**Kick-off: wind-up walking miner robot kit**

We supply construction toys to large retail chains, and they reopen our prices every year. They want a robot kit for children of eight and over: a miner with a pickaxe in each hand, which the child builds, winds up and sets walking. It should show how a mechanism works, so the drive has to stay in view.

We plan 100,000 kits a year. The shelf price is about 20 euros, so the pieces of one kit may cost us 4 euros before packing. There must be something left to save in later price rounds.

What it has to do:

- The child builds it without tools, screws or glue, from no more than 70 pieces.
- It stands no taller than 200 mm and weighs no more than 200 g with its pickaxes.
- One winding gives at least ten steps on a smooth, level table, at no more than two steps a second, without a fall. The arms swing in time with the legs.
- Winding takes no more than 0.25 N m at the key. The legs stand still meanwhile, and a child who keeps on winding must not overstrain the drive.
- It survives 1,000 windings.
- Each hand carries a 4 g tool. The child can set each forearm by hand, and it stays there while the figure walks.
- It meets EN 71-1. No piece, loose or built in, has a sharp point or edge.

It is used indoors, and nothing from outside has to mate with it. Processes and suppliers are open. Come back with a layout, the loads worked through, and a plain list of what still needs testing.

**Design reasoning**

**What one winding must pay for**

I size the drive at the 200 g limit. The crank lifts the body on the standing leg. With a 5 mm throw that takes about 2 N × 5 mm = 10 N mm, before friction. The key may take 250 N mm at most. The gear ratio and the spring must fit between these two figures.

**Main choices**

| Question | Chosen | Rejected, and why |
|---|---|---|
| Energy store | Moulded spiral on the back, in plain view | Bought clockwork motor: hides the action in a case and adds a supplier's price |
| Leg guidance | Leg hangs on crank pin and arm lever | Slotted guide: more sliding friction, and the arm still needs its own link |
| Balance | Feet with bars reaching past the middle | Feet ending short of the middle: the weight lies outside the standing foot |
| Pace | Escape wheel and weighted anchor | Air fan: needs further gear stages to turn fast enough |
| Right-angle drive | Crown wheel on a long spur pinion | Bevel pair: both wheels need exact end positions |

**A spring that a child can wind**

The acetal strip is 10 × 2 mm and about 1,050 mm long, in five turns. With E = 2,700 MPa its rate is 2,700 × 6.67 / 1,050 = 17 N mm/rad, so two turns give 215 N mm. A strip 2.2 mm thick would give 286 N mm, over the limit. The bending stress is 215 / 6.67 = 32 MPa, about half of acetal's yield. Both sums hold for a clamped outer end, but in the model the eye still turns on its stud. By the handbook that leaves 215 / 1.25 = 172 N mm and doubles the stress for it, to 52 MPa. The eye must therefore be keyed to its stud, as the sums below assume, and fatigue and creep over 1,000 windings worked out. After two turns the coils pack solid on a drum inside the spring, which ends the strain.

**Six crank turns for one of the key**

I assume that 60% of the torque reaches the crank. The crank turns that still lift 200 g are then:

- ratio 3: 6 × (1 − 10/43) = 4.6
- ratio 6: 12 × (1 − 10/21.5) = 6.4
- ratio 9: 18 × (1 − 10/14.3) = 5.4

Six wins, in two steps: 45:15 and 28:14.

| Axis | Speed at governed pace | Torque, fully wound |
|---|---|---|
| Arbor | 9 rpm | 215 N mm |
| Crown wheel | 27 rpm | 72 N mm |
| Crankshaft | 54 rpm | 36 N mm, about 22 after friction |
| Escape wheel | 122 rpm | 16 N mm at most |

The crown wheel meets the crank pinion over only 1.8 mm of its 11.8 mm length, so end play does no harm. The shaft is a 2 mm steel hexagon. Over the 29.5 mm between the pinion and the far crank it twists 0.4° under 36 N mm. In acetal (G about 900 MPa) the same shaft would twist some 37°, and the legs would lose step.

**Winding without walking**

Two pawls on the arbor click over 12 teeth in the main wheel, so the key turns back without the train. A lever holds the crown wheel until the child releases it. Its pawl takes 72 / 16.85 = 4.3 N.

**One leg, one arm, one linkage**

The leg runs up past its hip to a pin 47.2 mm away, on a shoulder lever of 19.2 mm. Shoulder and crankshaft are 50.2 mm apart. The crank can turn fully, because 5 + 50.2 is less than 47.2 + 19.2, and the lever swings 30°. The arm is plugged on the lever, so it swings without further links. Knees and ankles are rigid.

**Standing on one foot**

Each foot's two bars end 19.5 mm beyond the figure's middle, so one foot supports the weight. The bars of both feet therefore cross. The crank pins stand opposite, and the raised foot passes over the other. I estimate a gap of 4.7 mm at the rear bars and 6.1 mm at the front ones, unloaded. Under load, play and give roll the body by about 7°, and the rear bars may touch. Ramps 1.8 mm wide and 1.3 mm high under their long edges let them ride over.

**Forearms that stay put**

The centre of a 4 g tool lies up to about 60 mm from the elbow, which asks 0.039 N × 60 mm = 2.3 N mm. A spring finger on the upper arm drops into notches 15° apart. I expect it to hold about 25 N mm, which leaves room for the jolts of walking.

**What each piece is made of**

At 100,000 kits a year moulds pay for themselves, and colour comes with the resin.

| Pieces | Material | Process and what it asks |
|---|---|---|
| Back frame and breastplate | Clear ABS | Injection moulding in polished tools; draft |
| Rest of the frame and armour, limbs, feet, keys, shaft collar, most of the head | ABS | Injection moulding; draft, and lattices open along the draw |
| Visor and pickaxes | Clear PC | Injection moulding in polished tools |
| Spiral spring | Acetal | Injection moulding; two gates, with ears on the strip's edge |
| Arbor, crown wheel, anchor, stop lever, cranks, caps, pelvis plug | Acetal | Injection moulding; pins split so that they snap |
| Main wheel, crank pinion, escape wheel | PA6 | Injection moulding; teeth without draft |
| Crankshaft | Stainless steel 304 | Hexagon wire, cut, pointed and tumbled |
| Three axles | Stainless steel 304 | Headed wire, knurled in the seat |

Every gear mesh runs PA6 on acetal, so no two teeth of the same plastic rub. There are no bought mechanisms, cables or hoses.

The kit has 63 pieces. The pawls, the stop lever's leaf, the elbow fingers, the shock absorbers and the shoulder hoops are moulded into their neighbours. As nine separate pieces they would bring it to 72, over the limit.

**Joints for small hands**

Fixed pegs have ribs or corners 0.2 mm over their sockets. Moulded pivots have 0.25 mm of play on the diameter, except the elbows, whose split pins sit snug; steel axles have 0.15 mm. One snap cap serves in nine places; the same shape in teal is the pelvis plug. Two keys lock the gearbox's front bridge with a quarter turn.

**Build order and care**

1. Arbor with main wheel, spring holder, spring and winding key go on the back frame.
2. Stop lever, crown wheel and crankshaft follow, then the side plates and cranks.
3. The bridge, carrying escape wheel and anchor, closes the gearbox.
4. Legs, arms and pickaxes are added, then breastplate, pelvis plug and head.

The bearings are waxed. The toy is put away unwound, because a plastic spring left wound takes a set. For service the order is reversed, head first, because its chin overlaps the top of the breastplate. Whether the snaps survive being pulled apart is to be tested.

**Check against the brief**

| Target | Verdict |
|---|---|
| Drive in view | Met: the spring is in full view, and the wheels show through the back frame and the breastplate, which are clear. In a coloured frame they would show only in part, through its windows. Clear ABS costs more than the coloured grade; the pegs and snaps of both pieces have to be tested in it |
| No tools, screws or glue | None is in the design; whether children can press pegs, cranks and steel axles home by hand isn't shown, and is to be tested with them |
| 70 pieces | Met: 63, or 65 with a cover in two halves round the spring |
| 200 mm tall | Met at the helmet: 177 mm, about 179 mm as it steps; with a pickaxe raised as far as it goes, to be measured |
| 200 g | Estimated 171 g without the spring's cover, which may thus weigh 29 g at most; to be weighed with it |
| Ten steps | To be tested: about 14 at 171 g with the spring's eye keyed, perhaps 10 with dry bearings, and fewer with the weight of the spring's cover, so the wax has to last |
| Two steps a second | To be tested: I expect 1.8 or less |
| No falls | To be tested, above all with the bars touching |
| Arms in time | Met: 30° swing from the same crank |
| 0.25 N m at the key | Calculated 0.215 N m with the eye keyed, before friction; to be tested |
| Legs still while winding | Met once the stop lever's pawl has dropped into a gap; until then the crank may turn by up to one tooth, 16°. The buyer has to be asked whether this first movement is allowed; if not, the lever must change |
| Overwinding | Spring strain ends when the coils pack; harder twisting to be tested |
| 1,000 windings | To be tested, once the eye is keyed and the strip's fatigue worked out |
| 4 g tool, forearm stays | To be tested |
| EN 71-1 | Missed at the spring: its turns stand 3.5 to 4.5 mm apart within reach of a child's fingers, and the standard allows 3 mm. It must reach the child inside a clear cover, closed at the factory so that it can't be opened by hand; the room for this between holder and key, its cost and weight, and what it does to balance and steps have to be worked out. The rest is to be tested; the shaft's points end in 1.6 mm flats |
| 4 euros | Not costed, so it isn't shown either what is left to save in later price rounds; both have to be worked out. Served by the moulded spring in place of a motor, self-coloured resin, and shared caps and foot bars |

Trade-offs, of which I accept only the first:

- At 171 g, about two fifths of each winding is too weak to walk.
- There is no slip clutch, so a held leg loads the gears. This stays open: the teeth have to be calculated for a child's push, and a clutch added if they are too weak.
- Nothing keys the cranks' phase, so the builder must set them opposite. A child may get this wrong, so shaft and cranks must be given a shape that fits one way only.

The model below still has the bare spring, with an eye that turns on its stud, and cranks that can be set wrongly, so it cannot be released yet.

design.py (build123d, millimetres) builds the pieces and their assembly, and ends with product, the parts list, where each made piece names the folder of its shop programs. Its other words: bodies: what moves as one, the first standing still; joins: how the copies of a body hold; joints: a tree, each at 0 in the pose drawn; holds_by: the pair that keeps a setting, or hand, or load; stops: copies that meet at the end of a range; loops: pins that close a linkage; couples: gears, screws, belts and cables; followers: pushed along until they touch; springs: their two ends; order: each copy with the way it comes from, and how far; show: about six seconds of the product at work; pushed: stays until it is moved on; limbs: a latch, tab or flap that bends as part of its piece; yearly: how many are made in a year; spec: the ratings, loads, sizes and flows of such a product; turn: leaves its place by turning; tools: tool points with their payload; balances: it walks, flies, swims or balances. Part 1 of 3:

FILE: design.py
"""Wind-up walking miner robot kit: a spiral spring walks the figure and swings its arms."""

import math
from functools import cache

from build123d import *


# The figure faces -y and its left hand is on +x. Each moulding is drawn with its draw along its own Z.

# Moulding and fits
DRAFT = 1
LONG_DRAFT = 0.6  # on bores, studs and long thin walls
WALL = 1.6
GRIP = 0.02  # the body of a pressed peg over its socket
RIBS = 0.2  # its crush ribs over the socket
HEXAGON_CORNER, SQUARE_CORNER = 1, 0.4  # radii in the seats of arms and feet, into which the pegs' corners bite 0.17
PLAY, AXLE_PLAY = 0.25, 0.15  # a running bore over a moulded stud, and over a steel axle
LEAD_IN, LEAD_ANGLE = 0.35, 18
LAND = 2.9  # the straight length by which a peg and its socket grip
PEG_D, PEG_L = 3, 4
SOCKET_L = PEG_L + 0.5
POST_D = 5.8
STUD_D, HIP_D = 6.4, 5.2  # the pivots of levers and legs: hollow studs, into which caps snap
CAP_D, CAP_T = 8.8, 1.5
BARB, SNUG, LEDGE = 0.35, 0.06, 6.3  # a split pin's barbs and legs over its hole, and how deep in its stud a cap catches
RECESS_D = PEG_D + 2 * BARB + 0.2
BARB_WINDOW = (1.1, 42)  # depth and half angle of the windows through which a standing pin's barbs are moulded
SQUARE, SQUARE_L, ARM_AF = 3.6, 4.5, 6  # pegs that carry torque

# Axes, as (y, z) for those across the figure and as heights for those from front to back
ARBOR_Z = 92
CRANK = (-2, 62)
SHOULDER = (2, 112)
HEAD = (12, 148.5)  # centre of the helmet's curve
THROW, CRANK_ANGLE = 5, -42  # the left crank pin points back and down, the right one the opposite way; the throw lifts a foot's bars over the other's
LEG_TOP = (17, 44)  # from the hip

# Wheel train: spring to crank 1 : 6, tooth counts
MODULE, PRESSURE_ANGLE, BACKLASH = 1, 20, 0.12
MAIN_TEETH, COUNTER_TEETH, MAIN_SHIFT = 45, 15, 0.2
CROWN_TEETH, CRANK_TEETH = 28, 14
CROWN_FACE = (13.7, 14.3, 14.9, 15.5)  # the radii at which the crown teeth are laid out
SPUR_MODULE, SPUR_TEETH, ESCAPE_PINION_TEETH, SPUR_SHIFT = 0.8, 45, 10, 0.35
ESCAPE_TEETH, ESCAPE_R, ESCAPE_DEPTH, TIP_R = 18, 14.2, 3, 0.25
ESCAPE_Z = CRANK[1] + SPUR_MODULE * (SPUR_TEETH + ESCAPE_PINION_TEETH) / 2
ANCHOR_Z, ANCHOR_SWING, ANCHOR_HUB_L = ESCAPE_Z - 16, 11, 10.7
PALLET_R, PALLET_SPAN = 13, 3.5  # their tips from the escape wheel's axis, 1 mm inside its teeth, and their span in teeth
SHAFT_AF, SHAFT_L, SHAFT_POINT, PINION_L, COLLAR_L = 2, 63, 0.6, 11.8, 8
JOURNAL_D, CUP_X, HUB_X = 4.4, 20.5, 9  # the cranks' journals, where they butt on pinion and collar, and the end of the pinion's hub
AXLE, CROWN_AXLE = (2, 15.5, 3.8, 0.7), (3, 17.6, 5.4, 0.9)  # diameter and length of shank and head
RATCHET_TEETH, PAWLS = 12, 2
PAWL_ROOT, PAWL_TIP, PAWL_R, PAWL_T, PAWL_LIFT = -5, 9.6, 11.55, 1.1, 7
ARBOR_D, ARBOR_AF, SPIDER_T = 10, 8, 2.4
KEY_AF, KEY_L, KEY_HUB = 7, 6.9, 3  # the hexagon of the winding key
STUB_ROOM = 0.6  # by which a neighbour clears the stub of a gate

# Planes of the gearbox from front to back (y)
ANCHOR_Y, BRIDGE_Y, ESCAPE_Y, CROWN_Y, WHEEL_Y, FRAME_Y = -9.4, -1, 3.4, 9.3, 14.4, 17
FLOOR_T, RIM_H = 1.6, 3.5
MAIN_T, MAIN_WEB, SPUR_T, ESCAPE_T, ANCHOR_T = 4.1, 1.6, 3, 3.3, 3.8
CROWN_TIP = CROWN_Y - (CRANK[0] + MODULE * (CRANK_TEETH / 2 - 0.9))

# Stop lever: its pawl
STOP_PIVOT, STOP_SWING = (-12.4, 41.6), 22
STOP_Y, STOP_FRONT, STOP_BACK = 9.8, 5.5, 4.4  # pawl and tail lie before this plane, the spring behind it
STOP_SEAT = (16.85, 210)  # the pawl's point on the crown wheel
STOP_LUG = (-7.2, 2.4)  # reach and width of the lug between the two stops
LEAF_Y, LEAF_L, LEAF_T, LEAF_PEAK = 9.4, 18, (2.6, 1.6), 12.1
STOP_TOOTH = 10.55  # from the pivot to the frame's tooth, over which the leaf's peak snaps

# Spring: five turns of half circles, set a little low so that the eye clears them
SPRING_Y, SPRING_W, SPRING_T, SPRING_TURNS = 39.5, 10, 2, 5
COIL_TOP, COIL_TOP_PITCH, COIL_BOTTOM, COIL_BOTTOM_PITCH = 17.1, 5.5, 23, 6.5
SPRING_EYE, SPIGOT_D = 48, 6.4  # above the arbor
COIL = [h for k in range(SPRING_TURNS + 1) for h in (COIL_TOP + k * COIL_TOP_PITCH, -COIL_BOTTOM - k * COIL_BOTTOM_PITCH)][:-1]
GATE_EARS, WELD_EAR, SPRING_EAR_H = (3, 8), 6, 1.5  # after so many half turns the strip is wider: two ears take the gates, and a long one eases the place where their flows meet
DRUM, DRUM_W, DRUM_T = (14.5, -17, 18.1), 6, 1.4  # a snail on which the spring packs solid after two turns

# Frame
SIDE_X, SIDE_T = 25.5, 4
SIDE_PEG_D, SIDE_BOSS, SIDE_PEG_Z = 4, 5.9, (45, 117)
EAR_X, EAR_D, EAR_H = 21, 14, 8.5
KEY_STEM_D, KEY_TIP_D, LUG_L = 4.2, 3.5, 4
KEY_BIT = (6.6, 1.8, 2.2)  # the cross bar of the bayonet
CHEST_PEG_X, CHEST_SEAT = 7.5, 6
TONGUE_STEP, TONGUE_FRONT = 2.7, 4.5  # of the bridge
HOLDER_PEG = (11, 40)  # from the arbor
NECK_POST, NECK_PEG_D, NECK_BOSS = (4.6, 152), 5, 6

# Breastplate: the front stands (height above the arbor, depth before y = 0) on the centre line and sweeps back outside
CHEST_FORM = [(60, -5), (38, 3.8), (14.5, 14.6), (6, 16), (-11, 19.8), (-80, 19.8)]
CHEST_FLAT, CHEST_SWEEP, CHEST_T = 13, 0.36, 2
FORK_BACK = CHEST_FORM[-1][1] - CHEST_T
PLUG_POST_D, PLUG_FRONT = 5.4, 23.6

# Legs and feet
CRANK_X, CRANK_T, HIP_L = 29.9, 2.9, 5.5
LEG_X, LEVER_X, ARM_X = 35, 37.5, 46.5
LEG_INNER, HIP_FACE = -2, CRANK_X + CRANK_T + HIP_L - LEG_X - 0.2  # the leg's inner face and the seat of its cap, from its middle
KNEE, THIGH_KNOB = (-15.7, -12), (-15.5, 7)  # from the hip
SHIN_BOX, SHIN_TILT, SHIN_SIZE = (-0.6, -33), 39, (14, 11, 9)
TONGUE = (10.6, 8, 5.4)  # of the ankle bracket, in the shin's box
TOE_Y, FOOT_L, FOOT_Z = -14, 49, 4.5
FOOT_IN, FOOT_OUT = 27, 41.5
BAR_L, BAR_W, BAR_T, FLANGE_T = 46.5, 7, 2.8, 2.4  # the bars end 4 mm short of the other foot, for the play of the legs
BAR_BEVEL = (1.8, 1.3)  # width and height of the ramps under a bar's long edges, on which it rides over the other foot's bar as the standing leg gives

# Arms
TAB_X, TAB_UNDER = -0.4, 4.6  # the upright tab of the shoulder lever
PAD, PAD_R, PAD_H, PAD_WALL = (6.3, 2.3), 14, 13, 1.6  # from the shoulder
HOOP, HOOP_UNDER = (18.2, 19.9, 24, 116), 0.8  # the hoop over the pad: radii and angles
ELBOW, EYE_L, EYE_D = (-0.6, -22.8), 8.6, 8.8
ELBOW_D, ELBOW_SINK, ELBOW_SLOT = 5.6, 1.4, (1.4, 3)
ELBOW_STOP, ELBOW_LUG = (66, 141), (116, 56)  # the angles of the stop between the struts, and the spans of the forearm's two lugs
NOTCH_R, NOTCH_PITCH, CLICK_AT, CLICK_L = 5.6, 15, -35, 10.7  # the notches in the longer lug, and the finger that clicks into them
FINGER_Y, FINGER_W, FINGER_IN, PALM = 7.2, 4.4, 1.2, 8.6
FOREARM_X, FOREARM_L, FOREARM_T, CLAW_L = 55.3, 24.2, 3.2, 13
CLAW_PITCH, CLAW_ROLL = 9, -6  # the claw is cocked down and inward
ARM_SET = -4  # the pad on its hexagon peg
ELBOW_SWING = (-25, 53)  # below level
HANDLE_D, SLEEVE_D, SLEEVE_AT, HANDLE_L = 5, 8.4, 28.5, 45
HAND_AT = {1: 26, -1: 17}  # from the butt; the left hand holds the sleeve too
SHAFT_D, FERRULE_L, NECK_L, NECK_BEND, TIP_L, TIP_BEND = 4.2, 6, 30, 20, 3.6, 12

# Head, from the centre of the helmet's curve
HELMET_R, HELMET_X, VISOR_R, VISOR_T = 39.5, 29.2, 38.9, 1.3
HELMET_IN = HELMET_R - 1.9
VISOR_IN = HELMET_IN - 1.2
HELMET_PEGS = [((0, 19), 27.5), ((17.5, -17.8), 23.5), ((-17.5, -17.8), 23.5)]
HOOK_X = 11
CORE_BACK, CORE_FRONT, CORE_WALL, FACE_BACK, LENS = 4, 18.5, 1.3, 28, 30
EYE_AT = (12.2, 1.2)
CROWN_PEG = (7, 20.8)

# Set by hand: forearm below level, turn of the pickaxe's shaft and of its head
LEFT_HAND = (6.5, -6, -115)
RIGHT_HAND = (21, 137, 53)


# Sketches


def polar(radius, angle, centre=(0, 0)):
    return (centre[0] + radius * math.cos(math.radians(angle)), centre[1] + radius * math.sin(math.radians(angle)))


def turned(point, angle, centre=(0, 0)):
    """A point given in a frame that lies at centre and is turned by angle."""
    return polar(point[1], angle + 90, polar(point[0], angle, centre))


def outline(*corners):
    """A closed outline through (x, y), or (x, y, radius) where the corner is rounded."""
    area = sum(a[0] * b[1] - a[1] * b[0] for a, b in zip(corners, corners[1:] + corners[:1]))
    with BuildSketch() as sketch:
        Polygon(*[c[:2] for c in corners][:: 1 if area > 0 else -1], align=None)
        for x, y, *radius in corners:
            if radius:
                fillet(sketch.vertices().sort_by_distance((x, y))[0], radius[0])
    return sketch.face()


def both_sides(*half):
    """An outline that is symmetric about Y, from the corners of its right half."""
    return outline(*half, *[(-c[0], *c[1:]) for c in reversed(half)])


def sided(side, *corners):
    return outline(*[(side * c[0], *c[1:]) for c in corners])


def disc(d, at=(0, 0)):
    with BuildSketch() as sketch, Locations(at):
        Circle(d / 2)
    return sketch.face()


def hexagon(across_flats, at=(0, 0), radius=0, turn=0):
    corners = [polar(across_flats / math.sqrt(3), turn + 60 * k, at) for k in range(6)]
    return outline(*[(*c, radius) if radius else c for c in corners])


def crush_ribs(d, at=(0, 0), turn=30):
    """A hexagon whose corners stand out of a round peg as six ribs, for a hole of d."""
    return hexagon((d + RIBS) * math.sqrt(3) / 2, at, turn=turn)


def hexagon_seat(across_flats, turn=0):
    """The flats carry the torque, and the peg's sharp corners bite into the round ones."""
    return hexagon(across_flats - GRIP, radius=HEXAGON_CORNER, turn=turn)


def square_seat(width, height, at=(0, 0)):
    return panel(width - GRIP, height - GRIP, at, SQUARE_CORNER)


def panel(width, height, at=(0, 0), radius=0, turn=0):
    corners = [turned((a * width / 2, b * height / 2), turn, at) for a, b in ((1, 1), (-1, 1), (-1, -1), (1, -1))]
    return outline(*[(*c, radius) if radius else c for c in corners])


def strip(a, b, width):
    return panel(math.dist(a, b), width, ((a[0] + b[0]) / 2, (a[1] + b[1]) / 2), turn=math.degrees(math.atan2(b[1] - a[1], b[0] - a[0])))


def link(a, a_d, b, b_d):
    """Two circles and the tangents between them."""
    way = math.degrees(math.atan2(b[1] - a[1], b[0] - a[0]))
    spread = math.degrees(math.acos((a_d - b_d) / 2 / math.dist(a, b)))
    with BuildSketch() as sketch:
        with BuildLine():
            first = ThreePointArc(*[polar(a_d / 2, way + t, a) for t in (spread, 180, -spread)])
            second = ThreePointArc(*[polar(b_d / 2, way + t, b) for t in (-spread, 0, spread)])
            Line(first @ 1, second @ 0)
            Line(second @ 1, first @ 0)
        make_face()
    return sketch.face()


def sector(inner, outer, start, end, at=(0, 0)):
    """Part of a ring."""
    with BuildSketch() as sketch:
        with BuildLine():
            first = ThreePointArc(*[polar(outer, t, at) for t in (start, (start + end) / 2, end)])
            second = ThreePointArc(*[polar(inner, t, at) for t in (end, (start + end) / 2, start)])
            Line(first @ 1, second @ 0)
            Line(second @ 1, first @ 0)
        make_face()
    return sketch.face()


def half_tooth(radius, teeth, shift=0, module=MODULE, backlash=BACKLASH):
    """Half the angle that an involute tooth takes at this radius, in radians."""
    pressure = math.radians(PRESSURE_ANGLE)
    here = math.acos(min(module * teeth / 2 * math.cos(pressure) / radius, 1))
    return (math.pi / 2 + 2 * shift * math.tan(pressure) - backlash / module) / teeth + math.tan(pressure) - pressure - math.tan(here) + here


def gear(teeth, shift=0, turn=0, module=MODULE, backlash=BACKLASH, dedendum=1.25, crest=0):
    """Involute teeth, the first one pointing at turn; each flank is an arc through three points of the involute, and a crest rounds the tip."""
    pitch = module * teeth / 2
    base, tip, root = pitch * math.cos(math.radians(PRESSURE_ANGLE)), pitch + module * (1 + shift), pitch - module * (dedendum - shift)

    def half(radius):
        return math.degrees(half_tooth(radius, teeth, shift, module, backlash))

    foot = base if base > root + 0.3 else root
    flank = (foot, (foot + tip) / 2, tip)
    with BuildSketch() as sketch:
        with BuildLine():
            for k in range(teeth):
                at = turn + 360 * k / teeth
                for side in (-1, 1):
                    ThreePointArc(*[polar(r, at + side * half(r)) for r in flank])
                    if foot > root:
                        Line(polar(root, at + side * half(foot)), polar(foot, at + side * half(foot)))
                if crest:
                    ThreePointArc(polar(tip, at - half(tip)), polar(tip + crest, at), polar(tip, at + half(tip)))
                else:
                    Line(polar(tip, at - half(tip)), polar(tip, at + half(tip)))
                Line(polar(root, at + half(foot)), polar(root, at + 360 / teeth - half(foot)))
        make_face()
    return sketch.face()


def crown_section(radius):
    """At each radius a crown tooth is the rack that the crank pinion rolls on there, so that the flanks are conjugate."""
    rolling = radius * CRANK_TEETH / CROWN_TEETH
    slope = math.tan(math.acos(MODULE * CRANK_TEETH / 2 * math.cos(math.radians(PRESSURE_ANGLE)) / rolling))
    half = math.pi * radius / CROWN_TEETH - rolling * half_tooth(rolling, CRANK_TEETH) - BACKLASH / 2
    return both_sides(*[(half + slope * (CROWN_Y - CRANK[0] - z - rolling), z) for z in (SPUR_T, CROWN_TIP)])


def zigzag(radius):
    return outline(*[(*polar(radius - ESCAPE_DEPTH * (k % 2), 180 * k / ESCAPE_TEETH - 90), TIP_R) for k in range(2 * ESCAPE_TEETH)])


# Features


def drafted(sketch, start, end, taper=DRAFT, edge=0, bevel=0):
    """The sketch extruded from Z = start to end, narrowing as it goes; its far edge may be rounded or bevelled."""
    way = 1 if end > start else -1
    with BuildPart() as part:
        extrude(Pos(0, 0, start) * sketch, abs(end - start), dir=(0, 0, way))
        if taper:
            draft(part.faces().sort_by(Axis.Z)[1:-1], Plane((0, 0, start), z_dir=(0, 0, way)), taper)
        far = part.faces().sort_by(Axis.Z)[-(way > 0)].edges()
        if edge:
            fillet(far, edge)
        if bevel:
            chamfer(far, bevel)
    return part.solid()


def pad(sketch, start, end, **finish):
    add(drafted(sketch, start, end, **finish))


def pocket(sketch, mouth, floor, **finish):
    add(drafted(sketch, mouth, floor, **finish), mode=Mode.SUBTRACT)


def two_sided(sketch, low, high, **finish):
    """A body that is widest on the parting plane."""
    return drafted(sketch, 0, high, **finish) + drafted(sketch, 0, low, **finish)


def window(sketch, low, high):
    """An opening that is narrowest on the parting plane."""
    add(two_sided(sketch, low, high, taper=-DRAFT), mode=Mode.SUBTRACT)


def bore(d, narrow, wide, at=(0, 0)):
    """A running hole that opens from its size at one end."""
    pocket(disc(d, at), narrow, wide, taper=-LONG_DRAFT)


def peg(sketch, root, tip):
    land = root + math.copysign(LAND, tip - root)
    pad(sketch, root, land, taper=0)
    pad(sketch, land, tip, taper=LEAD_ANGLE)


def ribbed_peg(at, root, tip, d=PEG_D):
    peg(disc(d + GRIP, at), root, tip)
    peg(crush_ribs(d, at), root, tip)


def lying_peg(root, way, length, d):
    """A ribbed peg that lies in the parting plane and points along the angle way."""
    with BuildPart() as part:
        pad(disc(d + GRIP), -0.5, 0, taper=0)
        ribbed_peg((0, 0), 0, length, d)
    return Pos(*root) * Rot(0, 0, way) * Rot(0, 90, 0) * part.solid()


def socket(sketch, mouth, floor, taper=DRAFT):
    """Straight over the land, and drafted beyond it."""
    land = mouth + math.copysign(min(LAND, abs(floor - mouth)), floor - mouth)
    pocket(sketch, mouth, land, taper=0)
    if abs(floor - mouth) > LAND:
        pocket(sketch, land, floor, taper=taper)


def pegged_post(at, root, seat, back):
    """A post, cored from the back, that ends in a shoulder and a peg."""
    pad(disc(PEG_D + 3.4, at), root, seat, taper=LONG_DRAFT)
    ribbed_peg(at, seat, seat + PEG_L)
    pocket(disc(PEG_D + 0.2, at), back, seat - 1.6, taper=LONG_DRAFT)


def cap_seat(at, tip, back):
    """The hole for a cap, with the recess behind its ledge."""
    ledge = tip - math.copysign(LEDGE, tip - back)
    bore(PEG_D, ledge, tip, at)
    pocket(disc(RECESS_D, at), ledge, back, taper=-LONG_DRAFT)


def stud(at, root, tip, back, d=STUD_D):
    pad(disc(d, at), root, tip, taper=LONG_DRAFT, bevel=0.3)
    cap_seat(at, tip, back)


def shaft_seat(mouth, floor):
    """A funnel and a close hexagon lead the crankshaft into the land that grips it; the whole length carries the torque."""
    way = math.copysign(1, floor - mouth)
    pocket(disc(SHAFT_AF + 0.8), mouth, mouth + 0.8 * way, taper=30)
    pocket(hexagon(SHAFT_AF + 0.03), mouth, floor - way * LAND, taper=0)
    pocket(hexagon(SHAFT_AF - GRIP, radius=0.6), floor - way * LAND, floor, taper=0)


def spindle(a, b, *profile):
    """A round body that lies in the parting plane on the line from a to b; profile: (distance from a, diameter)."""
    with BuildPart() as part:
        revolve(outline((profile[0][0], 0), *[(s, d / 2) for s, d in profile], (profile[-1][0], 0)), Axis.X)
    return Pos(*a) * Rot(0, 0, math.degrees(math.atan2(b[1] - a[1], b[0] - a[0]))) * Rot(-90, 0, 0) * part.solid()


def split_pin(way, d, ledge, slot_from, slot, root=(0, 0)):
    """A snap pin for a hole of d; it lies in the parting plane, points along the angle way, and its slot widens toward the tip."""
    catch, tip = ledge + 0.1, ledge + 1.5
    with BuildPart() as part:
        add(spindle((0, 0), (1, 0), (-0.5, d + 0.08), (catch, d - 0.05), (tip, d - 0.3)) & two_sided(panel(3 * tip, 2 * d), -0.38 * d, 0.38 * d, taper=0))
        barbs = spindle((0, 0), (1, 0), (catch, d + 2 * BARB), (catch + 0.3, d + 2 * BARB), (tip, d - 0.2))
        add(barbs & drafted(panel(3 * tip, 2 * d), -0.9, 0.9, taper=0))
        window(outline((slot_from, -slot[0] / 2, 0.45), (tip + 0.1, -slot[1] / 2), (tip + 0.1, slot[1] / 2), (slot_from, slot[0] / 2, 0.45)), -d, d)
    return Pos(*root) * Rot(0, 0, way) * part.solid()


def across(*corners, along=Plane.XZ, reach=100):
    """A side view, extruded right across the piece."""
    with BuildPart() as part:
        extrude(along * outline(*corners), reach, both=True)
    return part.solid()


def standing_pin(d, catch, slot):
    """A snap pin that stands on Z = 0 along the draw: its legs sit snug in a hole of d, and its barbs catch at Z = catch."""
    tip, (narrow, wide) = catch + math.copysign(1.6, catch), slot
    with BuildPart() as part:
        pad(disc(d + SNUG), catch, 0, taper=-LONG_DRAFT)
        pad(disc(d + SNUG), catch, tip, taper=LEAD_ANGLE)
        add(drafted(disc(d + 2 * BARB), catch, tip, taper=LEAD_ANGLE + 8) & drafted(panel(2.2, 2 * d), catch, tip))
        add(across((-narrow / 2, 0, 0.6), (narrow / 2, 0, 0.6), (wide / 2, tip), (-wide / 2, tip), along=Plane.YZ), mode=Mode.SUBTRACT)
    return part.part


def barb_windows(d, at=(0, 0), into_pin=0):
    depth, half = BARB_WINDOW
    return [sector((d + SNUG) / 2 - into_pin, d / 2 + depth, way - half, way + half, at) for way in (90, -90)]


# Frame


BEARING_END = FRAME_Y - SPRING_Y + 0.2
CROWN_AXLE_Y = CROWN_Y - CROWN_TIP - 0.2  # the underside of its head
NECK_AT, NECK_SEAT = [(side * NECK_POST[0], NECK_POST[1] - ARBOR_Z) for side in (1, -1)], FRAME_Y - HEAD[0] + CORE_FRONT - NECK_BOSS
STOP_AT, STOP_STUD = (STOP_PIVOT[0], STOP_PIVOT[1] - ARBOR_Z), FRAME_Y - STOP_Y + STOP_FRONT + 0.2


def back_outline(inset=0):
    """The back frame's edge, from the arbor."""
    side, i = SIDE_X - inset, inset
    return both_sides((side, -55 + i, 5 - i), (side, -41 - i / 2), (22 - i, -36), (22 - i, 15), (side, 20 + i / 2), (side, 30.5 - i, 2.5 - i),
                      (19 - i, 30.5 - i), (19 - i, 53.5 - i), (12 - i, 53.5 - i), (10 - i, 69 - i, 4 - i))


@cache
def make_back_frame():
    crown, thrust = (0, CRANK[1] - ARBOR_Z), FRAME_Y - WHEEL_Y - 0.15
    with BuildPart() as part:
        pad(back_outline(), 0, FLOOR_T)
        pad(back_outline(), 0, -RIM_H)
        pocket(back_outline(WALL), -RIM_H, 0)
        # Windows behind the wheels and below the head
        for width, height, at in ((8, 9, (17, -46)), (13, 6, (3, -48.6)), (11, 7, (-7.6, 24.6)), (11, 7, (7.6, 24.6))):
            pocket(panel(width, height, at, 1.5), FLOOR_T, 0)
        for angle in (0, 90, 180):
            pocket(sector(9, 18.4, angle - 35, angle + 35), FLOOR_T, 0)
        for angle in (45, 135, 315):
            pocket(sector(6.4, 14.4, angle - 31, angle + 31, crown), FLOOR_T, 0)
        # Arbor bearing and its ribs
        pad(disc(ARBOR_D + PLAY + 2 * WALL), 0, BEARING_END, taper=LONG_DRAFT)
        for angle in (45, 135, 225, 315):
            add(Rot(0, 0, angle) * (drafted(panel(22, 1.3, (17, 0)), 0, -14, taper=LONG_DRAFT) & across((0, 1), (27, 1), (27, -2), (0, -17))))
        pad(disc(ARBOR_D + PLAY + 2 * WALL), FLOOR_T, thrust)
        pocket(disc(ARBOR_D + PLAY), thrust, BEARING_END, taper=LONG_DRAFT)
        # Ribbed boss of the crown wheel's axle, which is pressed to the floor of its hole
        floor = FRAME_Y - CROWN_AXLE_Y - CROWN_AXLE[1]
        pad(disc(6.2, crown), FLOOR_T, thrust)
        pad(disc(7, crown), 0, floor - 1.2)
        for rib in (panel(42, 1.3, crown), strip((0, -6), crown, 1.3)):
            pad(rib, 0, -RIM_H)
        pocket(disc(CROWN_AXLE[0] - GRIP, crown), thrust, floor, taper=0)
        # Stud of the stop lever, its two stops, and the tooth for its spring
        pad(disc(8.6, STOP_AT), FLOOR_T, FRAME_Y - STOP_Y - STOP_BACK - 0.2)
        stud(STOP_AT, FLOOR_T, STOP_STUD, 0)
        stops = [panel(2.6, 2.6, turned((STOP_LUG[0], y), turn, STOP_AT), turn=turn) for y, turn in ((-1.3, 0), (STOP_LUG[1] + 1.3, -STOP_SWING))]
        tooth = [(*turned((x, STOP_TOOTH + y), -STOP_SWING / 2, STOP_AT), 0.3) for x, y in ((0, -0.15), (1.6, 2.1), (1.6, 3.4), (-1.6, 3.4), (-1.6, 2.1))]
        for sketch in (*stops, outline(*tooth)):
            pad(sketch, FLOOR_T, FRAME_Y - STOP_Y - 0.4, taper=LONG_DRAFT)
        # Spigot and ribs that take the spring's pull from its holder
        spigot = (0, SPRING_EYE)
        pad(disc(9.6, spigot), 0, -RIM_H)
        pad(panel(26, 1.3, spigot), 0, -RIM_H)
        pad(strip((0, 20), spigot, 1.3), 0, -RIM_H)
        pad(disc(SPIGOT_D, spigot), -RIM_H, -RIM_H - 14, bevel=0.5)
        pocket(disc(3.4, spigot), FLOOR_T, -RIM_H - 12.5, taper=LONG_DRAFT)
        # Two posts on which the head snaps
        for at in NECK_AT:
            pad(disc(10, at), FLOOR_T, NECK_SEAT, taper=LONG_DRAFT)
        for at in NECK_AT:
            pocket(disc(7.6, at), 0, NECK_SEAT - WALL, taper=LONG_DRAFT)
            for sketch in barb_windows(NECK_PEG_D, at):
                pocket(sketch, NECK_SEAT, NECK_SEAT - WALL, taper=-DRAFT)
            add(Pos(*at, NECK_SEAT) * standing_pin(NECK_PEG_D, NECK_BOSS + 0.1, (1.8, 2.6)))
        for side in (1, -1):
            # Ribs of the neck column
            pad(panel(1.3, 22, (side * 18.3, 42)), FLOOR_T, 5)
            pad(panel(1.2, 22, (side * 6.6, 41)), FLOOR_T, 2.8)
            # Shoulder hood, and the arms above and below the spring holder
            hood = sector(7.1, 8.7, 0, 105, (16.4, 21.5))
            pad(hood if side > 0 else Rot(0, 180, 0) * hood, FLOOR_T, 10)
            pad(panel(6.6, 7, (side * 15.4, 49.7), 0.8), 0, -16, taper=LONG_DRAFT)
            pocket(panel(3.8, 4.2, (side * 15.4, 49.7)), -16, -0.2, taper=LONG_DRAFT)
            pocket(panel(2, 4, (side * 18, 49.7)), -16, -13)
            pad(panel(4.2, 4, (side * 16.6, 32.2), 0.8), 0, -13, taper=LONG_DRAFT, edge=0.5)
            pocket(panel(1.8, 1.6, (side * 16.6, 32.2)), -13, -0.2, taper=LONG_DRAFT)
            seat = (side * HOLDER_PEG[0], HOLDER_PEG[1])
            pad(disc(POST_D + 0.6, seat), 0, -RIM_H)
            socket(disc(PEG_D, seat), -RIM_H, SOCKET_L - RIM_H)
            for z in SIDE_PEG_Z:
                add(split_pin(90 - 90 * side, SIDE_PEG_D, SIDE_BOSS, 0.2, (1.7, 1.9), (side * SIDE_X, z - ARBOR_Z)))
    return part.part


KEY_HOLE = (BRIDGE_Y - SHOULDER[0], ARBOR_Z - SHOULDER[1], EAR_X - SIDE_X)
SIDE_HOLES = [(FRAME_Y - SHOULDER[0], z - SHOULDER[1]) for z in SIDE_PEG_Z]


@cache
def make_left_side_plate():
    crank = (CRANK[0] - SHOULDER[0], CRANK[1] - SHOULDER[1])
    low, high = SIDE_HOLES
    face, level, _ = KEY_HOLE
    with BuildPart() as part:
        pad(outline((-6, 6.4, 5), (-6, level + 6.5), (face, level + 6.5), (face, level - 6.5), (-6, level - 6.5), (-6, -55, 4), (11, -71), (18, -63), (8, -52, 6),
                    (8, -2, 2), (16, 1.5), (16, 8.5), (9, 8.5), (6, 6.4)), 0, SIDE_T)
        pocket(outline((-4.3, -4), (-4.3, level + 8.2), (face + 1.7, level + 8.2), (face + 1.7, level - 8.2), (-4.3, level - 8.2), (-4.3, -54), (10.5, -68), (14.5, -62.3),
                       (6.3, -53, 7), (6.3, -4)), SIDE_T, WALL)
        # The frame's split pins snap over the ends of two bosses.
        pad(disc(12.6, low), 0, SIDE_T + 0.3, edge=0.6)
        pocket(sector(3.6, 5, 100, 440, low), SIDE_T + 0.3, WALL)
        for at in (low, high):
            pad(disc(7, at), 0, SIDE_BOSS, edge=0.4)
            bore(SIDE_PEG_D, SIDE_BOSS, 0, at)
        # Bearings of the shoulder lever and of the crank
        boss_end = LEVER_X - SIDE_X - 0.2
        pad(disc(10.2), WALL, boss_end, taper=LONG_DRAFT)
        pocket(disc(STUD_D + PLAY), boss_end, 0, taper=LONG_DRAFT)
        pad(disc(7.6, crank), 0, CRANK_X - SIDE_X - 0.2)
        pocket(disc(JOURNAL_D + PLAY, crank), CRANK_X - SIDE_X - 0.2, 0, taper=LONG_DRAFT)
        for y in (-10, -21, -32):
            pad(disc(3.6, (3.2, y)), WALL, 3)
            pocket(disc(1.5, (3.2, y)), 3, WALL)
        pocket(panel(3, 3.6, (-1.3, -9.6)), WALL, 0)
        # Ledges under the bridge, the lug for its key, and the stop for the key's quarter turn
        for y in (level - 12, level + 12):
            pad(panel(1.4, 5, (face + 0.7, y)), 0, -2.6, taper=LONG_DRAFT)
        pad(panel(LUG_L, 10, (face + LUG_L / 2, level)), 0, -8, taper=LONG_DRAFT)
        pad(panel(KEY_BIT[2] + 1, 2, (face + LUG_L + KEY_BIT[2] / 2 - 0.5, level + KEY_BIT[1] / 2 + 1.05)), 0, -2.2, taper=LONG_DRAFT)
        add(key_hole(), mode=Mode.SUBTRACT)
    return part.part


def key_slot(at=(0, 0)):
    """The key's cross bar passes it upright."""
    return panel(KEY_BIT[1] + 0.3, KEY_BIT[0] + 0.4, at, 0.3)


def key_hole(reach=LUG_L + 1):
    face, level, depth = KEY_HOLE
    hole = drafted(disc(KEY_TIP_D), 0, reach, taper=0) + drafted(key_slot(), 0, reach, taper=0)
    return Pos(face, level, depth) * Rot(0, 90, 0) * hole


@cache
def make_right_side_plate():
    return mirror(make_left_side_plate(), Plane.XY)


ESCAPE_PINION_L = CROWN_Y - ESCAPE_Y - 0.6
ESCAPE_AXLE_Y = ESCAPE_Y + ESCAPE_PINION_L - 0.8  # the undersides of the axles' heads
ANCHOR_AXLE_Y = BRIDGE_Y - TONGUE_FRONT - ANCHOR_HUB_L - 0.5


@cache
def make_bridge():
    axle, pivot, plug = [(0, z - ARBOR_Z) for z in (ESCAPE_Z, ANCHOR_Z, CRANK[1])]
    seat = CHEST_SEAT + BRIDGE_Y
    with BuildPart() as part:
        pad(both_sides((4, -12, 2), (9, -5.5), (17, -4), (17, 4), (9, 8), (4, 8)), 0, WALL)
        for y in (-2.6, 0, 2.6):
            pad(panel(32, 1.2, (0, y)), WALL, 3.8)
        for side in (1, -1):
            ear, post = (side * EAR_X, 0), (side * CHEST_PEG_X, 0)
            pad(strip((side * 15.5, 3.6), (side * 8.6, 7), 1.2), WALL, 3.4)
            pad(strip((side * 9, -4.4), (side * 3, -10), 1.2), WALL, 3.4)
            pad(panel(3.3, 32, (side * (SIDE_X - 1.85), 0)), 0, 2.8, edge=0.4)
            pad(disc(EAR_D, ear), 0, EAR_H, edge=0.7)
            for half in (disc(EAR_D - 2.8, ear) - disc(KEY_STEM_D + 2.8, ear) - panel(4.6, EAR_D, ear)).faces():
                pocket(half, 0, EAR_H - WALL, taper=LONG_DRAFT)
            bore(KEY_STEM_D + 0.15, 0, EAR_H, ear)
            pocket(key_slot(ear), 0, EAR_H, taper=-LONG_DRAFT)
            pegged_post(post, WALL, seat, 0)
        pad(hexagon(5.4), WALL, 8, bevel=0.9)
        pocket(disc(2.6), 0, 6.2)
        # The tongue holds both axles of the escapement, and passes in front of the crankshaft to the post of the pelvis plug
        pad(link((0, -4.5), 6, pivot, 6), 0, TONGUE_FRONT)
        pocket(link((0, -13), 2.4, (0, -18.8), 2.4), 0, TONGUE_FRONT - WALL)
        pad(link(pivot, 5.8, plug, 7.6), TONGUE_STEP, TONGUE_FRONT)
        pad(disc(PLUG_POST_D + 1.2, plug), TONGUE_FRONT, FORK_BACK + BRIDGE_Y, taper=LONG_DRAFT)
        stud(plug, FORK_BACK + BRIDGE_Y, PLUG_FRONT + BRIDGE_Y, TONGUE_STEP, PLUG_POST_D)
        pad(disc(5.4, axle), WALL, 7.8)
        pad(disc(5, axle), 0, -0.9)
        pad(disc(4, pivot), 0, -0.7)
        # Each axle is pressed to the floor of its hole, which sets the end float.
        bore(AXLE[0] - GRIP, 2.4, -0.9, axle)
        pocket(disc(AXLE[0] - GRIP, axle), 2.4, BRIDGE_Y - ESCAPE_AXLE_Y + AXLE[1], taper=0)
        pocket(disc(AXLE[0] - GRIP, pivot), TONGUE_FRONT, BRIDGE_Y - ANCHOR_AXLE_Y - AXLE[1], taper=0)
    return part.part


@cache
def make_key():
    """A bayonet that lies along X, with the underside of its head at the origin; a quarter turn sets its cross bar behind the side plate's lug."""
    (span, wide, thick), neck = KEY_BIT, -EAR_H - LUG_L - 0.05
    with BuildPart() as part:
        add(spindle((0, 0), (1, 0), (0.2 - EAR_H, KEY_STEM_D), (0.1, KEY_STEM_D)))
        # Ribs that click into the keyhole's slot, and the cross bar
        add(lying_peg((0.2 - EAR_H, 0), 180, LUG_L, KEY_TIP_D))
        add(spindle((0, 0), (1, 0), (neck - thick + 0.2, wide - 0.4), (neck - 1, KEY_TIP_D - 0.3), (-EAR_H, KEY_TIP_D - 0.3)))
        add(two_sided(panel(thick, wide, (neck - thick / 2, 0), 0.3), -span / 2, span / 2, taper=LONG_DRAFT))
        add(spindle((0, 0), (1, 0), (0, 11), (0.4, 11.8), (1.6, 11.8)) & two_sided(panel(1.6, 20, (0.8, 0)), -7, 7, taper=LONG_DRAFT))
        add(two_sided(disc(14, (0.6, 0)) & panel(10, 20, (5.3, 0)), -1.5, 1.5, edge=0.6))
        for side in (1, -1):
            pocket(disc(11.2, (0.6, 0)) & panel(10, 20, (6.9, 0)), side * 1.5, side * 0.8)
    return part.part


@cache
def make_cap():
    """A split snap pin that lies along X, with the underside of its head at the origin; in teal it is the pelvis plug."""
    with BuildPart() as part:
        with BuildSketch():
            add(outline((-0.1, 0), (-0.1, CAP_D / 2), (CAP_T, CAP_D / 2, 0.6), (CAP_T, 0)))
        revolve(axis=Axis.X)
        add(two_sided(panel(CAP_T, 2 * CAP_D, (CAP_T / 2, 0)), -CAP_D, CAP_D, taper=LONG_DRAFT), mode=Mode.INTERSECT)
        add(split_pin(180, PEG_D, LEDGE, 1, (1, 1.4)))
    return part.part


HOLDER_L = SPRING_Y - FRAME_Y - RIM_H - 0.2
HOLDER_POST, HOLDER_STUD = (0, SPRING_EYE - HOLDER_PEG[1]), HOLDER_L + SPRING_W + 0.4


@cache
def make_spring_holder():
    """Z runs backward from the rim of the back frame; the origin is level with its pegs."""
    post = HOLDER_POST
    with BuildPart() as part:
        pad(both_sides((18.7, -5.2), (18.7, 5.2), (8, 5.2), (4.4, post[1] + 5.8, 3)), 0, WALL)
        for side in (1, -1):
            round_end = across((-5, 0), (5, 0), (5, HOLDER_L - 6, 14), (2.6, HOLDER_L, 3), (-2.6, HOLDER_L, 3), (-5, HOLDER_L - 6, 14), along=Plane.YZ)
            add(drafted(panel(1.8, 9.6, (side * 17.6, 0)), WALL, HOLDER_L, taper=LONG_DRAFT) & round_end)
            ribbed_peg((side * HOLDER_PEG[0], 0), 0, -PEG_L)
        # Tower and stud for the spring's eye
        pad(disc(9.6, post), WALL, HOLDER_L)
        pocket(disc(SPIGOT_D + 0.15, post), 0, HOLDER_L - 1.6)
        stud(post, HOLDER_L, HOLDER_STUD, HOLDER_L - 1.6)
    return part.part


# Spring motor. Z points forward, and the arbor runs clockwise about it.


def spiral(heights, thickness):
    """A strip of half circles that winds clockwise through the heights at which it crosses Y."""
    with BuildSketch() as sketch:
        with BuildLine():
            for skin in (thickness / 2, -thickness / 2):
                for a, b in zip(heights, heights[1:]):
                    way = math.copysign(1, a)
                    ThreePointArc((0, a + way * skin), (way * (abs(a - b) / 2 + skin), (a + b) / 2), (0, b - way * skin))
            for end in (heights[0], heights[-1]):
                Line((0, end - thickness / 2), (0, end + thickness / 2))
        make_face()
    return sketch.face()


@cache
def make_spiral_spring():
    half, top, inside = SPRING_W / 2, COIL_TOP + SPRING_T / 2, COIL_TOP - SPRING_T / 2
    with BuildPart() as part:
        add(two_sided(spiral(COIL, SPRING_T), -half, half, taper=LONG_DRAFT))
        # Hub, arm with its rounded root, drum and eye
        arm = outline((0, top), (-3.4, top, 1.5), (-3.4, 5), (0.2, 5), (0.2, inside - 0.2, 1.3), (2.2, inside - 0.2), (2.2, COIL_TOP))
        for sketch in (disc(13), arm, disc(10, (0, SPRING_EYE))):
            add(two_sided(sketch, -half, half, taper=LONG_DRAFT))
        add(two_sided(spiral([h - math.copysign(DRUM_T / 2, h) for h in DRUM], DRUM_T), -DRUM_W / 2, DRUM_W / 2))
        for angle, reach in ((0, 15), (180, 16.8), (270, 16.3)):
            add(two_sided(strip(polar(6, angle), polar(reach, angle), DRUM_T), -DRUM_W / 2, DRUM_W / 2))
        for k, reach in (*[(k, 6) for k in GATE_EARS], (WELD_EAR, 24)):
            ramps = across((-reach, 1 - half), (reach, 1 - half), (reach, -half), (reach - 4, -half - SPRING_EAR_H), (4 - reach, -half - SPRING_EAR_H), (-reach, -half))
            add(drafted(spiral(COIL[k - 1:k + 2], SPRING_T - 0.15) & panel(2 * reach + 2, 30, (0, COIL[k])), 1 - half, -half - SPRING_EAR_H, taper=LONG_DRAFT) & ramps)
        window(hexagon(ARBOR_AF + 0.15), -half, half)
        window(disc(STUD_D + PLAY, (0, SPRING_EYE)), -half, half)
    return part.part


SPIDER_Y = WHEEL_Y - MAIN_WEB - 0.15
KEY_Y = SPRING_Y + SPRING_W + 0.2
ARBOR_END = SPIDER_Y - KEY_Y - KEY_L


@cache
def make_arbor():
    """The arbor with its two spring pawls"""
    hub, key = SPIDER_Y - SPRING_Y, SPIDER_Y - KEY_Y
    pawl = outline((PAWL_TIP, PAWL_R), (PAWL_ROOT - 1.9, PAWL_R, 1.2), (PAWL_ROOT - 1.2, 3), (PAWL_ROOT + 1.6, 5), (PAWL_ROOT, PAWL_R - PAWL_T, 0.6), (PAWL_TIP, PAWL_R - PAWL_T))
    with BuildPart() as part:
        pad(disc(15), 0, SPIDER_T)
        with PolarLocations(0, PAWLS):
            pad(pawl, 0, SPIDER_T, taper=0)
        pad(disc(ARBOR_D), 0, hub, taper=LONG_DRAFT)
        pad(hexagon(ARBOR_AF), hub, key, taper=LONG_DRAFT)
        pad(hexagon(KEY_AF), key, ARBOR_END + STUB_ROOM, taper=LONG_DRAFT, bevel=0.3)
        pocket(disc(6.6), SPIDER_T, hub + 2, taper=LONG_DRAFT)
        cap_seat((0, 0), ARBOR_END, hub + 2)
    return part.part


@cache
def make_winding_key():
    """Z points backward from the foot of its wings. The arbor's hexagon goes right through it, and a cap keeps it on"""
    seat = KEY_L - KEY_HUB - 0.1
    with BuildPart() as part:
        pad(disc(13), 0, seat + 1.4, edge=0.6)
        pad(disc(13), 0, -KEY_HUB)
        add(drafted(panel(38, 2.8, radius=1), 0, 13) & across((19.5, -1), (18, 12.5, 5), (3, 7, 4), (-3, 7, 4), (-18, 12.5, 5), (-19.5, -1)))
        pocket(disc(CAP_D + 0.8), 13, seat)
        pocket(hexagon(KEY_AF + 0.1), -KEY_HUB, seat, taper=LONG_DRAFT)
    return part.part


@cache
def make_main_wheel():
    catch = [(PAWL_TIP + 0.15, PAWL_R - 1.65), (PAWL_TIP + 0.15, PAWL_R + 0.15)]
    with BuildPart() as part:
        pad(gear(MAIN_TEETH, -MAIN_SHIFT, -90), 0, MAIN_T, taper=0)
        # Ratchet
        pocket(outline(*[turned(p, 360 * k / RATCHET_TEETH) for k in range(RATCHET_TEETH) for p in catch]), MAIN_T, MAIN_WEB, taper=0)
        with PolarLocations(0, 6):
            pocket(sector(16.6, 19.4, 3, 57), MAIN_T, 0)
        bore(ARBOR_D + PLAY, 0, MAIN_WEB)
    return part.part


@cache
def make_crown_wheel():
    """Driven pinion behind, spur teeth for the governor on the rim, crown teeth for the crankshaft in front."""
    with BuildPart() as tooth:
        for radius in CROWN_FACE:
            with BuildSketch(Plane.YZ.offset(radius)):
                add(crown_section(radius))
        loft(ruled=True)
    with BuildPart() as part:
        pad(gear(SPUR_TEETH, -SPUR_SHIFT, 90 + 180 / SPUR_TEETH, SPUR_MODULE, 0.16, crest=0.16), 0, SPUR_T, taper=0)
        pad(gear(COUNTER_TEETH, MAIN_SHIFT, -90), 0, CROWN_Y - WHEEL_Y, taper=0)
        pad(disc(6.2), SPUR_T, CROWN_TIP)
        with PolarLocations(0, CROWN_TEETH, 180 / CROWN_TEETH):
            add(tooth.part)
        pocket(disc(26.6) - disc(6.2), SPUR_T, 1.7)
        pocket(disc(10) - disc(6.2), CROWN_Y - WHEEL_Y, 0)
        with PolarLocations(0, 7):
            pocket(outline(polar(9.1, 0), polar(12.5, -13), polar(12.5, 13)), 1.7, 0)
            pocket(outline(polar(9.4, 10), polar(12.3, 25.7), polar(9.4, 41.4)), 1.7, 0)
        pocket(disc(CROWN_AXLE[0] + AXLE_PLAY), CROWN_TIP, CROWN_Y - WHEEL_Y, taper=0)
    return part.part


@cache
def make_escape_wheel():
    with BuildPart() as part:
        pad(zigzag(ESCAPE_R), 0, ESCAPE_T, taper=0)
        pocket(zigzag(ESCAPE_R - 2.1) - disc(5.2), ESCAPE_T, 1.6, taper=0)
        with PolarLocations(0, 4):
            pocket(sector(5.6, 8.5, 9, 81), 1.6, 0)
        pad(gear(ESCAPE_PINION_TEETH, SPUR_SHIFT, -90, SPUR_MODULE, 0.04, dedendum=1.5), 0, -ESCAPE_PINION_L, taper=0)
        pocket(disc(AXLE[0] + AXLE_PLAY), ESCAPE_T, -ESCAPE_PINION_L, taper=0)
        pocket(disc(AXLE[2] + 0.6), -ESCAPE_PINION_L, 1 - ESCAPE_PINION_L)
    return part.part


def headed_pin(d, length, head_d, head_t):
    with BuildPart() as part:
        pad(disc(head_d), 0, head_t, taper=0, edge=0.25)
        pad(disc(d), 0, -length, taper=0, bevel=0.3)
    return part.part


@cache
def make_crown_axle():
    """A steel pin for the crown wheel, knurled where it sits in the frame"""
    return headed_pin(*CROWN_AXLE)


@cache
def make_escape_axle():
    """A steel pin for the escape wheel or the anchor, knurled where it sits in the bridge"""
    return headed_pin(*AXLE)


@cache
def make_anchor():
    """The escape wheel throws it to and fro by two pallets; the weights on its skirts set the pace."""
    hub_back, wheel_face = ANCHOR_Y - BRIDGE_Y + TONGUE_FRONT + 0.2, ANCHOR_Y - ESCAPE_Y + ESCAPE_T
    with BuildPart() as part:
        pad(both_sides((7.4, 6, 0.6), (11.8, 3.6, 1.5), (10, -13, 6), (16, -20.2, 2), (12.8, -24.4, 2), (5, -18.6, 2.5), (5, -2.2, 2)), 0, ANCHOR_T, edge=0.5)
        # Hub, pallets and weights
        pad(disc(4.6), 0, hub_back + ANCHOR_HUB_L, taper=LONG_DRAFT)
        pad(disc(4.6), 0, hub_back)
        pocket(disc(AXLE[0] + AXLE_PLAY), hub_back, hub_back + ANCHOR_HUB_L, taper=0)
        for side in (1, -1):
            way = side * PALLET_SPAN * 180 / ESCAPE_TEETH - 90
            tip = polar(PALLET_R + TIP_R, way, (0, ESCAPE_Z - ANCHOR_Z))
            pad(link(tip, 2 * TIP_R, polar(3.6, way, tip), 3.2), 0, wheel_face - 2.5, taper=0)
            pad(link(tip, 2 * TIP_R + 0.3, polar(3.6, way, tip), 3.5), 0, wheel_face + 0.8, taper=LONG_DRAFT)
            pad(link((side * 7.4, -17.2), 3.8, (side * 13, -21.2), 3.8), 0, wheel_face - 1.7, taper=LONG_DRAFT)
            pad(disc(4.4, (side * 7.8, -5)), ANCHOR_T - 0.5, ANCHOR_T + 0.3)
    return part.part


@cache
def make_stop_lever():
    """Its pointed pawl holds the crown wheel while the spring is wound. A leaf snaps it over centre, and presses the pawl on into the next gap if it lands on a tooth."""
    point = polar(*STOP_SEAT, (-STOP_PIVOT[0], CRANK[1] - STOP_PIVOT[1]))
    pawl = [(-2.2, 3.5, 0.2), (*polar(2.6, 236, point), 0.6), (*point, 0.2), (*polar(4.6, 199, point), 1.5), (-6.6, 4.6, 3), (-3.8, 0.4, 0.2)]
    (root_t, tip_t), bend = LEAF_T, LEAF_L + 2.8
    leaf = outline((3.4, 2.6), (LEAF_L, 6.2, 0.7), (LEAF_L, LEAF_Y - root_t / 2, 0.7), (-2.8, LEAF_Y - tip_t / 2), (-2.8, LEAF_Y + tip_t / 2), (0, LEAF_PEAK, 0.3), (2.3, LEAF_Y + tip_t / 2),
                   (bend, LEAF_Y + root_t / 2, 2.5), (bend, 3.6, 2.5), (4, -0.6))
    with BuildPart() as part:
        add(two_sided(disc(9.2), -STOP_BACK, STOP_FRONT, taper=LONG_DRAFT))
        pad(outline(*[(*turned(c[:2], STOP_SWING), c[2]) for c in pawl]), 0, STOP_Y - CROWN_Y + SPUR_T, taper=0)
        pad(leaf, 0, -STOP_BACK, taper=LONG_DRAFT)
        pad(panel(4.8, STOP_LUG[1], (STOP_LUG[0] + 1, STOP_LUG[1] / 2)), 0, -STOP_BACK, taper=LONG_DRAFT)
        # Cross arm and tail
        pad(outline((3, 1), (12.6, 0, 1), (13.4, -2.6, 1), (3, -2.2)), 0, SPUR_T)
        pad(outline((-1.6, -3), (6.2, -1), (6.2, -16.6, 0.8), (-1.6, -15.6, 0.8)), 0, 2.4)
        pad(panel(4.8, 7, (2.2, -11.2), 0.6), 2.4, 3.6)
        pocket(panel(2.2, 4.4, (2.2, -11.2)), 3.6, 0)
        pad(panel(4, 1.6, (7.2, -0.8)), SPUR_T, 6.4, edge=0.4)
        pocket(disc(STUD_D + PLAY), -STOP_BACK, STOP_FRONT, taper=LONG_DRAFT)
    return part.part


@cache
def make_crankshaft():
    end = SHAFT_L / 2
    with BuildPart() as part:
        extrude(hexagon(SHAFT_AF), end, both=True)
        points = spindle((0, 0), (1, 0), (-end, SHAFT_AF - 0.4), (SHAFT_POINT - end, SHAFT_AF + 0.4), (end - SHAFT_POINT, SHAFT_AF + 0.4), (end, SHAFT_AF - 0.4))
        add(Rot(0, 90, 0) * points, mode=Mode.INTERSECT)
    return part.part


CUP_MOUTH = SIDE_X - 0.8  # pinion and collar stay clear of the side plates
PINION_X = CUP_MOUTH - PINION_L / 2


@cache
def make_crank_pinion():
    floor, hub = CUP_X - PINION_X, HUB_X - PINION_X
    with BuildPart() as part:
        add(two_sided(gear(CRANK_TEETH, 0, -CRANK_ANGLE), -PINION_L / 2, PINION_L / 2, taper=0))
        pocket(disc(8.2), PINION_L / 2, floor)
        pocket(disc(8.2), -PINION_L / 2, floor - 2.2)
        pad(disc(5.2), floor - 2.2, hub, edge=0.4)
        shaft_seat(hub, floor)
    return part.part


@cache
def make_shaft_collar():
    floor = CUP_MOUTH - CUP_X
    with BuildPart() as part:
        pad(disc(9.4), 0, 3, edge=0.8)
        pad(disc(7.4), 3, floor + 1.2, edge=0.6)
        pad(disc(5), floor + 1.2, COLLAR_L, edge=0.5)
        pocket(disc(JOURNAL_D + 0.6), 0, floor)
        shaft_seat(COLLAR_L, floor)
    return part.part

@cache
def make_crank():
    """It is pressed on until the shaft meets the floor of its seat, and its journal then stops the pinion or the collar."""
    floor = SHAFT_L / 2 - CRANK_X
    with BuildPart() as part:
        pad(link((0, 0), 13, (THROW, 0), 10), 0, CRANK_T - 0.2, edge=0.5)
        pad(disc(HIP_D + 2, (THROW, 0)), CRANK_T - 0.2, CRANK_T)
        pad(disc(JOURNAL_D), 0, CUP_X - CRANK_X, taper=LONG_DRAFT, bevel=0.2)
        stud((THROW, 0), CRANK_T, CRANK_T + HIP_L, 0, HIP_D)
        shaft_seat(CUP_X - CRANK_X, floor)
        pocket(disc(1.2), CRANK_T, floor)
    return part.part


# Breastplate


def chest_form(lift):
    """All that lies behind the breastplate's front, moved forward by lift."""
    with BuildPart() as part:
        for y, z in CHEST_FORM:
            with BuildSketch(Plane.XZ.offset(-y)):
                add(both_sides((60, -60), (60, z + lift - CHEST_SWEEP * (60 - CHEST_FLAT)), (CHEST_FLAT, z + lift)))
        loft(ruled=True)
    return part.solid()


@cache
def chest_layer(back, front):
    return chest_form(front) - chest_form(back)


def relief(sketch, back, front, mode=Mode.ADD):
    """An outline on the breastplate, between two levels measured from its front."""
    add((drafted(sketch, 0, 30, taper=LONG_DRAFT) if mode == Mode.ADD else drafted(sketch, 22, -2, taper=LONG_DRAFT)) & chest_layer(back, front), mode=mode)


@cache
def make_breastplate():
    back, plug, hip = FORK_BACK, CRANK[1] - ARBOR_Z, -13.6
    with BuildPart() as part:
        relief(both_sides((8.4, -12), (12.2, 6.2), (22, 10.5), (23.8, 14), (26.6, 27.6), (27.8, 28.4), (27.6, 29.6), (11, 29.6), (7.4, 19), (5.8, 14), (5.6, 8.5), (4.4, 8.5), (4.2, 12.8), (1.3, 12.8), (1.3, 16)), -CHEST_T, 0)
        for side in (1, -1):
            # Ribbed wings with their windows, bevels, knobs and neck tabs
            for k in range(4):
                x, y = 11.8 + 1.1 * k, 16.4 + 3.45 * k
                relief(sided(side, (x + 2 * (k == 0), y - 1), (x + 4.2, y - 1), (x + 4.8 - 0.8 * (k == 3), y + 1), (x + 0.3, y + 1)), -3, 1, Mode.SUBTRACT)
            for k in range(3):
                y = 18.1 + 3.45 * k
                relief(panel(18 - 0.4 * k, 1.4, (side * (15.9 + 0.95 * k), y), 0.5), -CHEST_T, 1.3)
            relief(sided(side, (12.6, 5.6), (21.9, 9.6), (24.6, 13.9), (19.3, 13.9), (17, 11)), -0.6, 2, Mode.SUBTRACT)
            relief(sided(side, (12, 6), (9.6, 5), (8.3, 1.5), (9, -1.5), (7.2, -11.5), (8.2, -11.5)), -1, 0.8)
            relief(strip((side * 15.5, 28), (side * 12.6, 34), 4), -CHEST_T, -0.2)
            relief(strip((side * 8, 27), (side * 12.5, 28), 2.4), -CHEST_T, -0.3)
            relief(sided(side, (16, 28.6), (21.5, 28.6), (20.5, 30.6), (16, 32)), -CHEST_T, -0.4)
            knob = (side * 14.5, 30.4)
            add(drafted(disc(5.6, knob), 2, 9.6, edge=0.5) - chest_form(-CHEST_T))
            pocket(link((knob[0], knob[1] - 1.1), 1.6, (knob[0], knob[1] + 1.1), 1.6), 9.6, 8.4)
            relief(disc(4.6, (side * 4.6, -7.2)), -1, 0.5)
            relief(disc(3.2, (side * 4.6, -7.2)) - disc(1.2, (side * 4.6, -7.2)), 0, 1, Mode.SUBTRACT)
            # Tubes that sit on the bridge
            tube = (side * CHEST_PEG_X, 0)
            add(drafted(disc(POST_D + 0.4, tube), 18, CHEST_SEAT, taper=LONG_DRAFT) & chest_form(-1))
            socket(disc(PEG_D, tube), CHEST_SEAT, CHEST_SEAT + SOCKET_L)
            pocket(disc(PEG_D - 0.2, tube), CHEST_SEAT + SOCKET_L, 15, taper=LONG_DRAFT)
        # Sternum
        sternum = both_sides((5, 14.4, 1.5), (9.6, 28, 2), (8.6, 33, 1))
        add((drafted(sternum, 3, 19, taper=4) & across((10, 0), (10, 18.2), (36, 12.4), (36, 0), along=Plane.YZ)) - chest_form(-CHEST_T))
        step = both_sides((6, 17), (10.5, 28, 2), (9.7, 32, 1))
        add((drafted(step, 3, 19, taper=4) & across((10, 0), (10, 15), (36, 9.2), (36, 0), along=Plane.YZ)) - chest_form(-CHEST_T))
        add(drafted(both_sides((2.8, 16.8), (7.4, 28), (6.6, 30.8)), 3, 19, taper=3) & across((10, 0), (10, 16.3), (36, 10.5), (36, 0), along=Plane.YZ), mode=Mode.SUBTRACT)
        face = across((10, 17.2), (10, 18.9), (36, 13.1), (36, 11.4), along=Plane.YZ)
        add(drafted(both_sides((2.4, 17), (5, 28)), 10, 20) & face)
        add(drafted(both_sides((0.6, 18.6), (1.1, 22.8)), 20, 10) & Pos(0, 0, 1) * face, mode=Mode.SUBTRACT)
        pad(disc(8.5, (0, 28.6)), 9.5, 15.6, edge=0.5)
        pocket(disc(5.8, (0, 28.6)), 15.6, 14.8)
        pad(disc(4.2, (0, 28.6)), 14.8, 16, edge=1)
        add(drafted(both_sides((3, 17), (7.4, 28), (6.8, 31.2)), 3, 16) & across((10, 0), (10, 14.4), (36, 8.6), (36, 0), along=Plane.YZ), mode=Mode.SUBTRACT)
        pocket(disc(4.4, (0, 28.4)), 9, 13)
        # Centre bar, round opening and slot
        relief(both_sides((3.9, 3), (3.8, 12.5)), -1, 1.6)
        relief(panel(1.8, 6, (0, 8.2)), 0.8, 3, Mode.SUBTRACT)
        add(drafted(disc(10.6), 12, 20, edge=0.6) & chest_layer(-1, 9))
        pocket(disc(7.4), 20, 12)
        relief(panel(2.6, 4.4, (0, -7.7)), -3, 1, Mode.SUBTRACT)
        # Forked pelvis plate on two barrels
        for y, d, reach in ((hip, 8, 12.8), (plug, 7.4, 11.2)):
            add(Pos(0, 0, back) * spindle((0, y), (1, y), (-reach, d - 1.6), (0.7 - reach, d), (reach - 0.7, d), (reach, d - 1.6)))
        for side in (1, -1):
            pad(sided(side, (3.4, -9.6), (8.4, -9.6), (8.6, hip), (3.4, hip)), back, back + 4.1, bevel=1.2)
            prong = sided(side, (3.2, hip + 0.6), (10, hip + 0.6), (7.6, plug + 2.6), (3.2, plug + 2.6))
            pad(prong, back, back + 4.4, bevel=0.7)
            pad(sided(side, (4.6, -15), (8.2, -15), (7.9, -17.2), (6.2, -17.2), (6, -22.5), (4.6, -22.5)), back + 4.4, back + 4.9)
            pocket(sided(side, (4.8, -17.8), (7.6, -17.8), (6.3, -25.6), (4.8, -25.6)), back, back + 2.4)
            pad(sided(side, (2.6, plug - 2), (10.6, plug - 2), (12, plug - 4.4), (5.8, -46), (2.6, -46)), back, back + 3.6, bevel=0.9)
            pocket(strip((side * 7.7, -37.5), (side * 5.6, -41.6), 1.2), back + 3.6, back + 3)
        for y, d, reach in ((hip, 8, 12.8), (plug, 7.4, 11.2)):
            pocket(panel(2 * reach - 3.6, d - 3.8, (0, y), 1), back - d / 2, back + d / 2 - 2.2, edge=0.9)
        pad(disc(11.4, (0, plug)), back, PLUG_FRONT - 0.1, edge=0.7)
        pocket(panel(8, 9, (0, plug)), back - 4, back)
        bore(PLUG_POST_D + PLAY, back, PLUG_FRONT, (0, plug))
    return part.part


# Legs and feet. X runs backward, Y up and Z outward on the left side.


def shin(along, up):
    return turned((along, up), SHIN_TILT, SHIN_BOX)


def shin_socket(reach=0):
    """The room for the ankle's tongue, drawn out of the shin's box by reach."""
    wide, long, thick = TONGUE
    return Pos(*shin(0, -SHIN_SIZE[1] / 2)) * Rot(0, 0, SHIN_TILT) * Rot(-90, 0, 0) * drafted(square_seat(wide, thick), -reach, long + 0.5, taper=0)
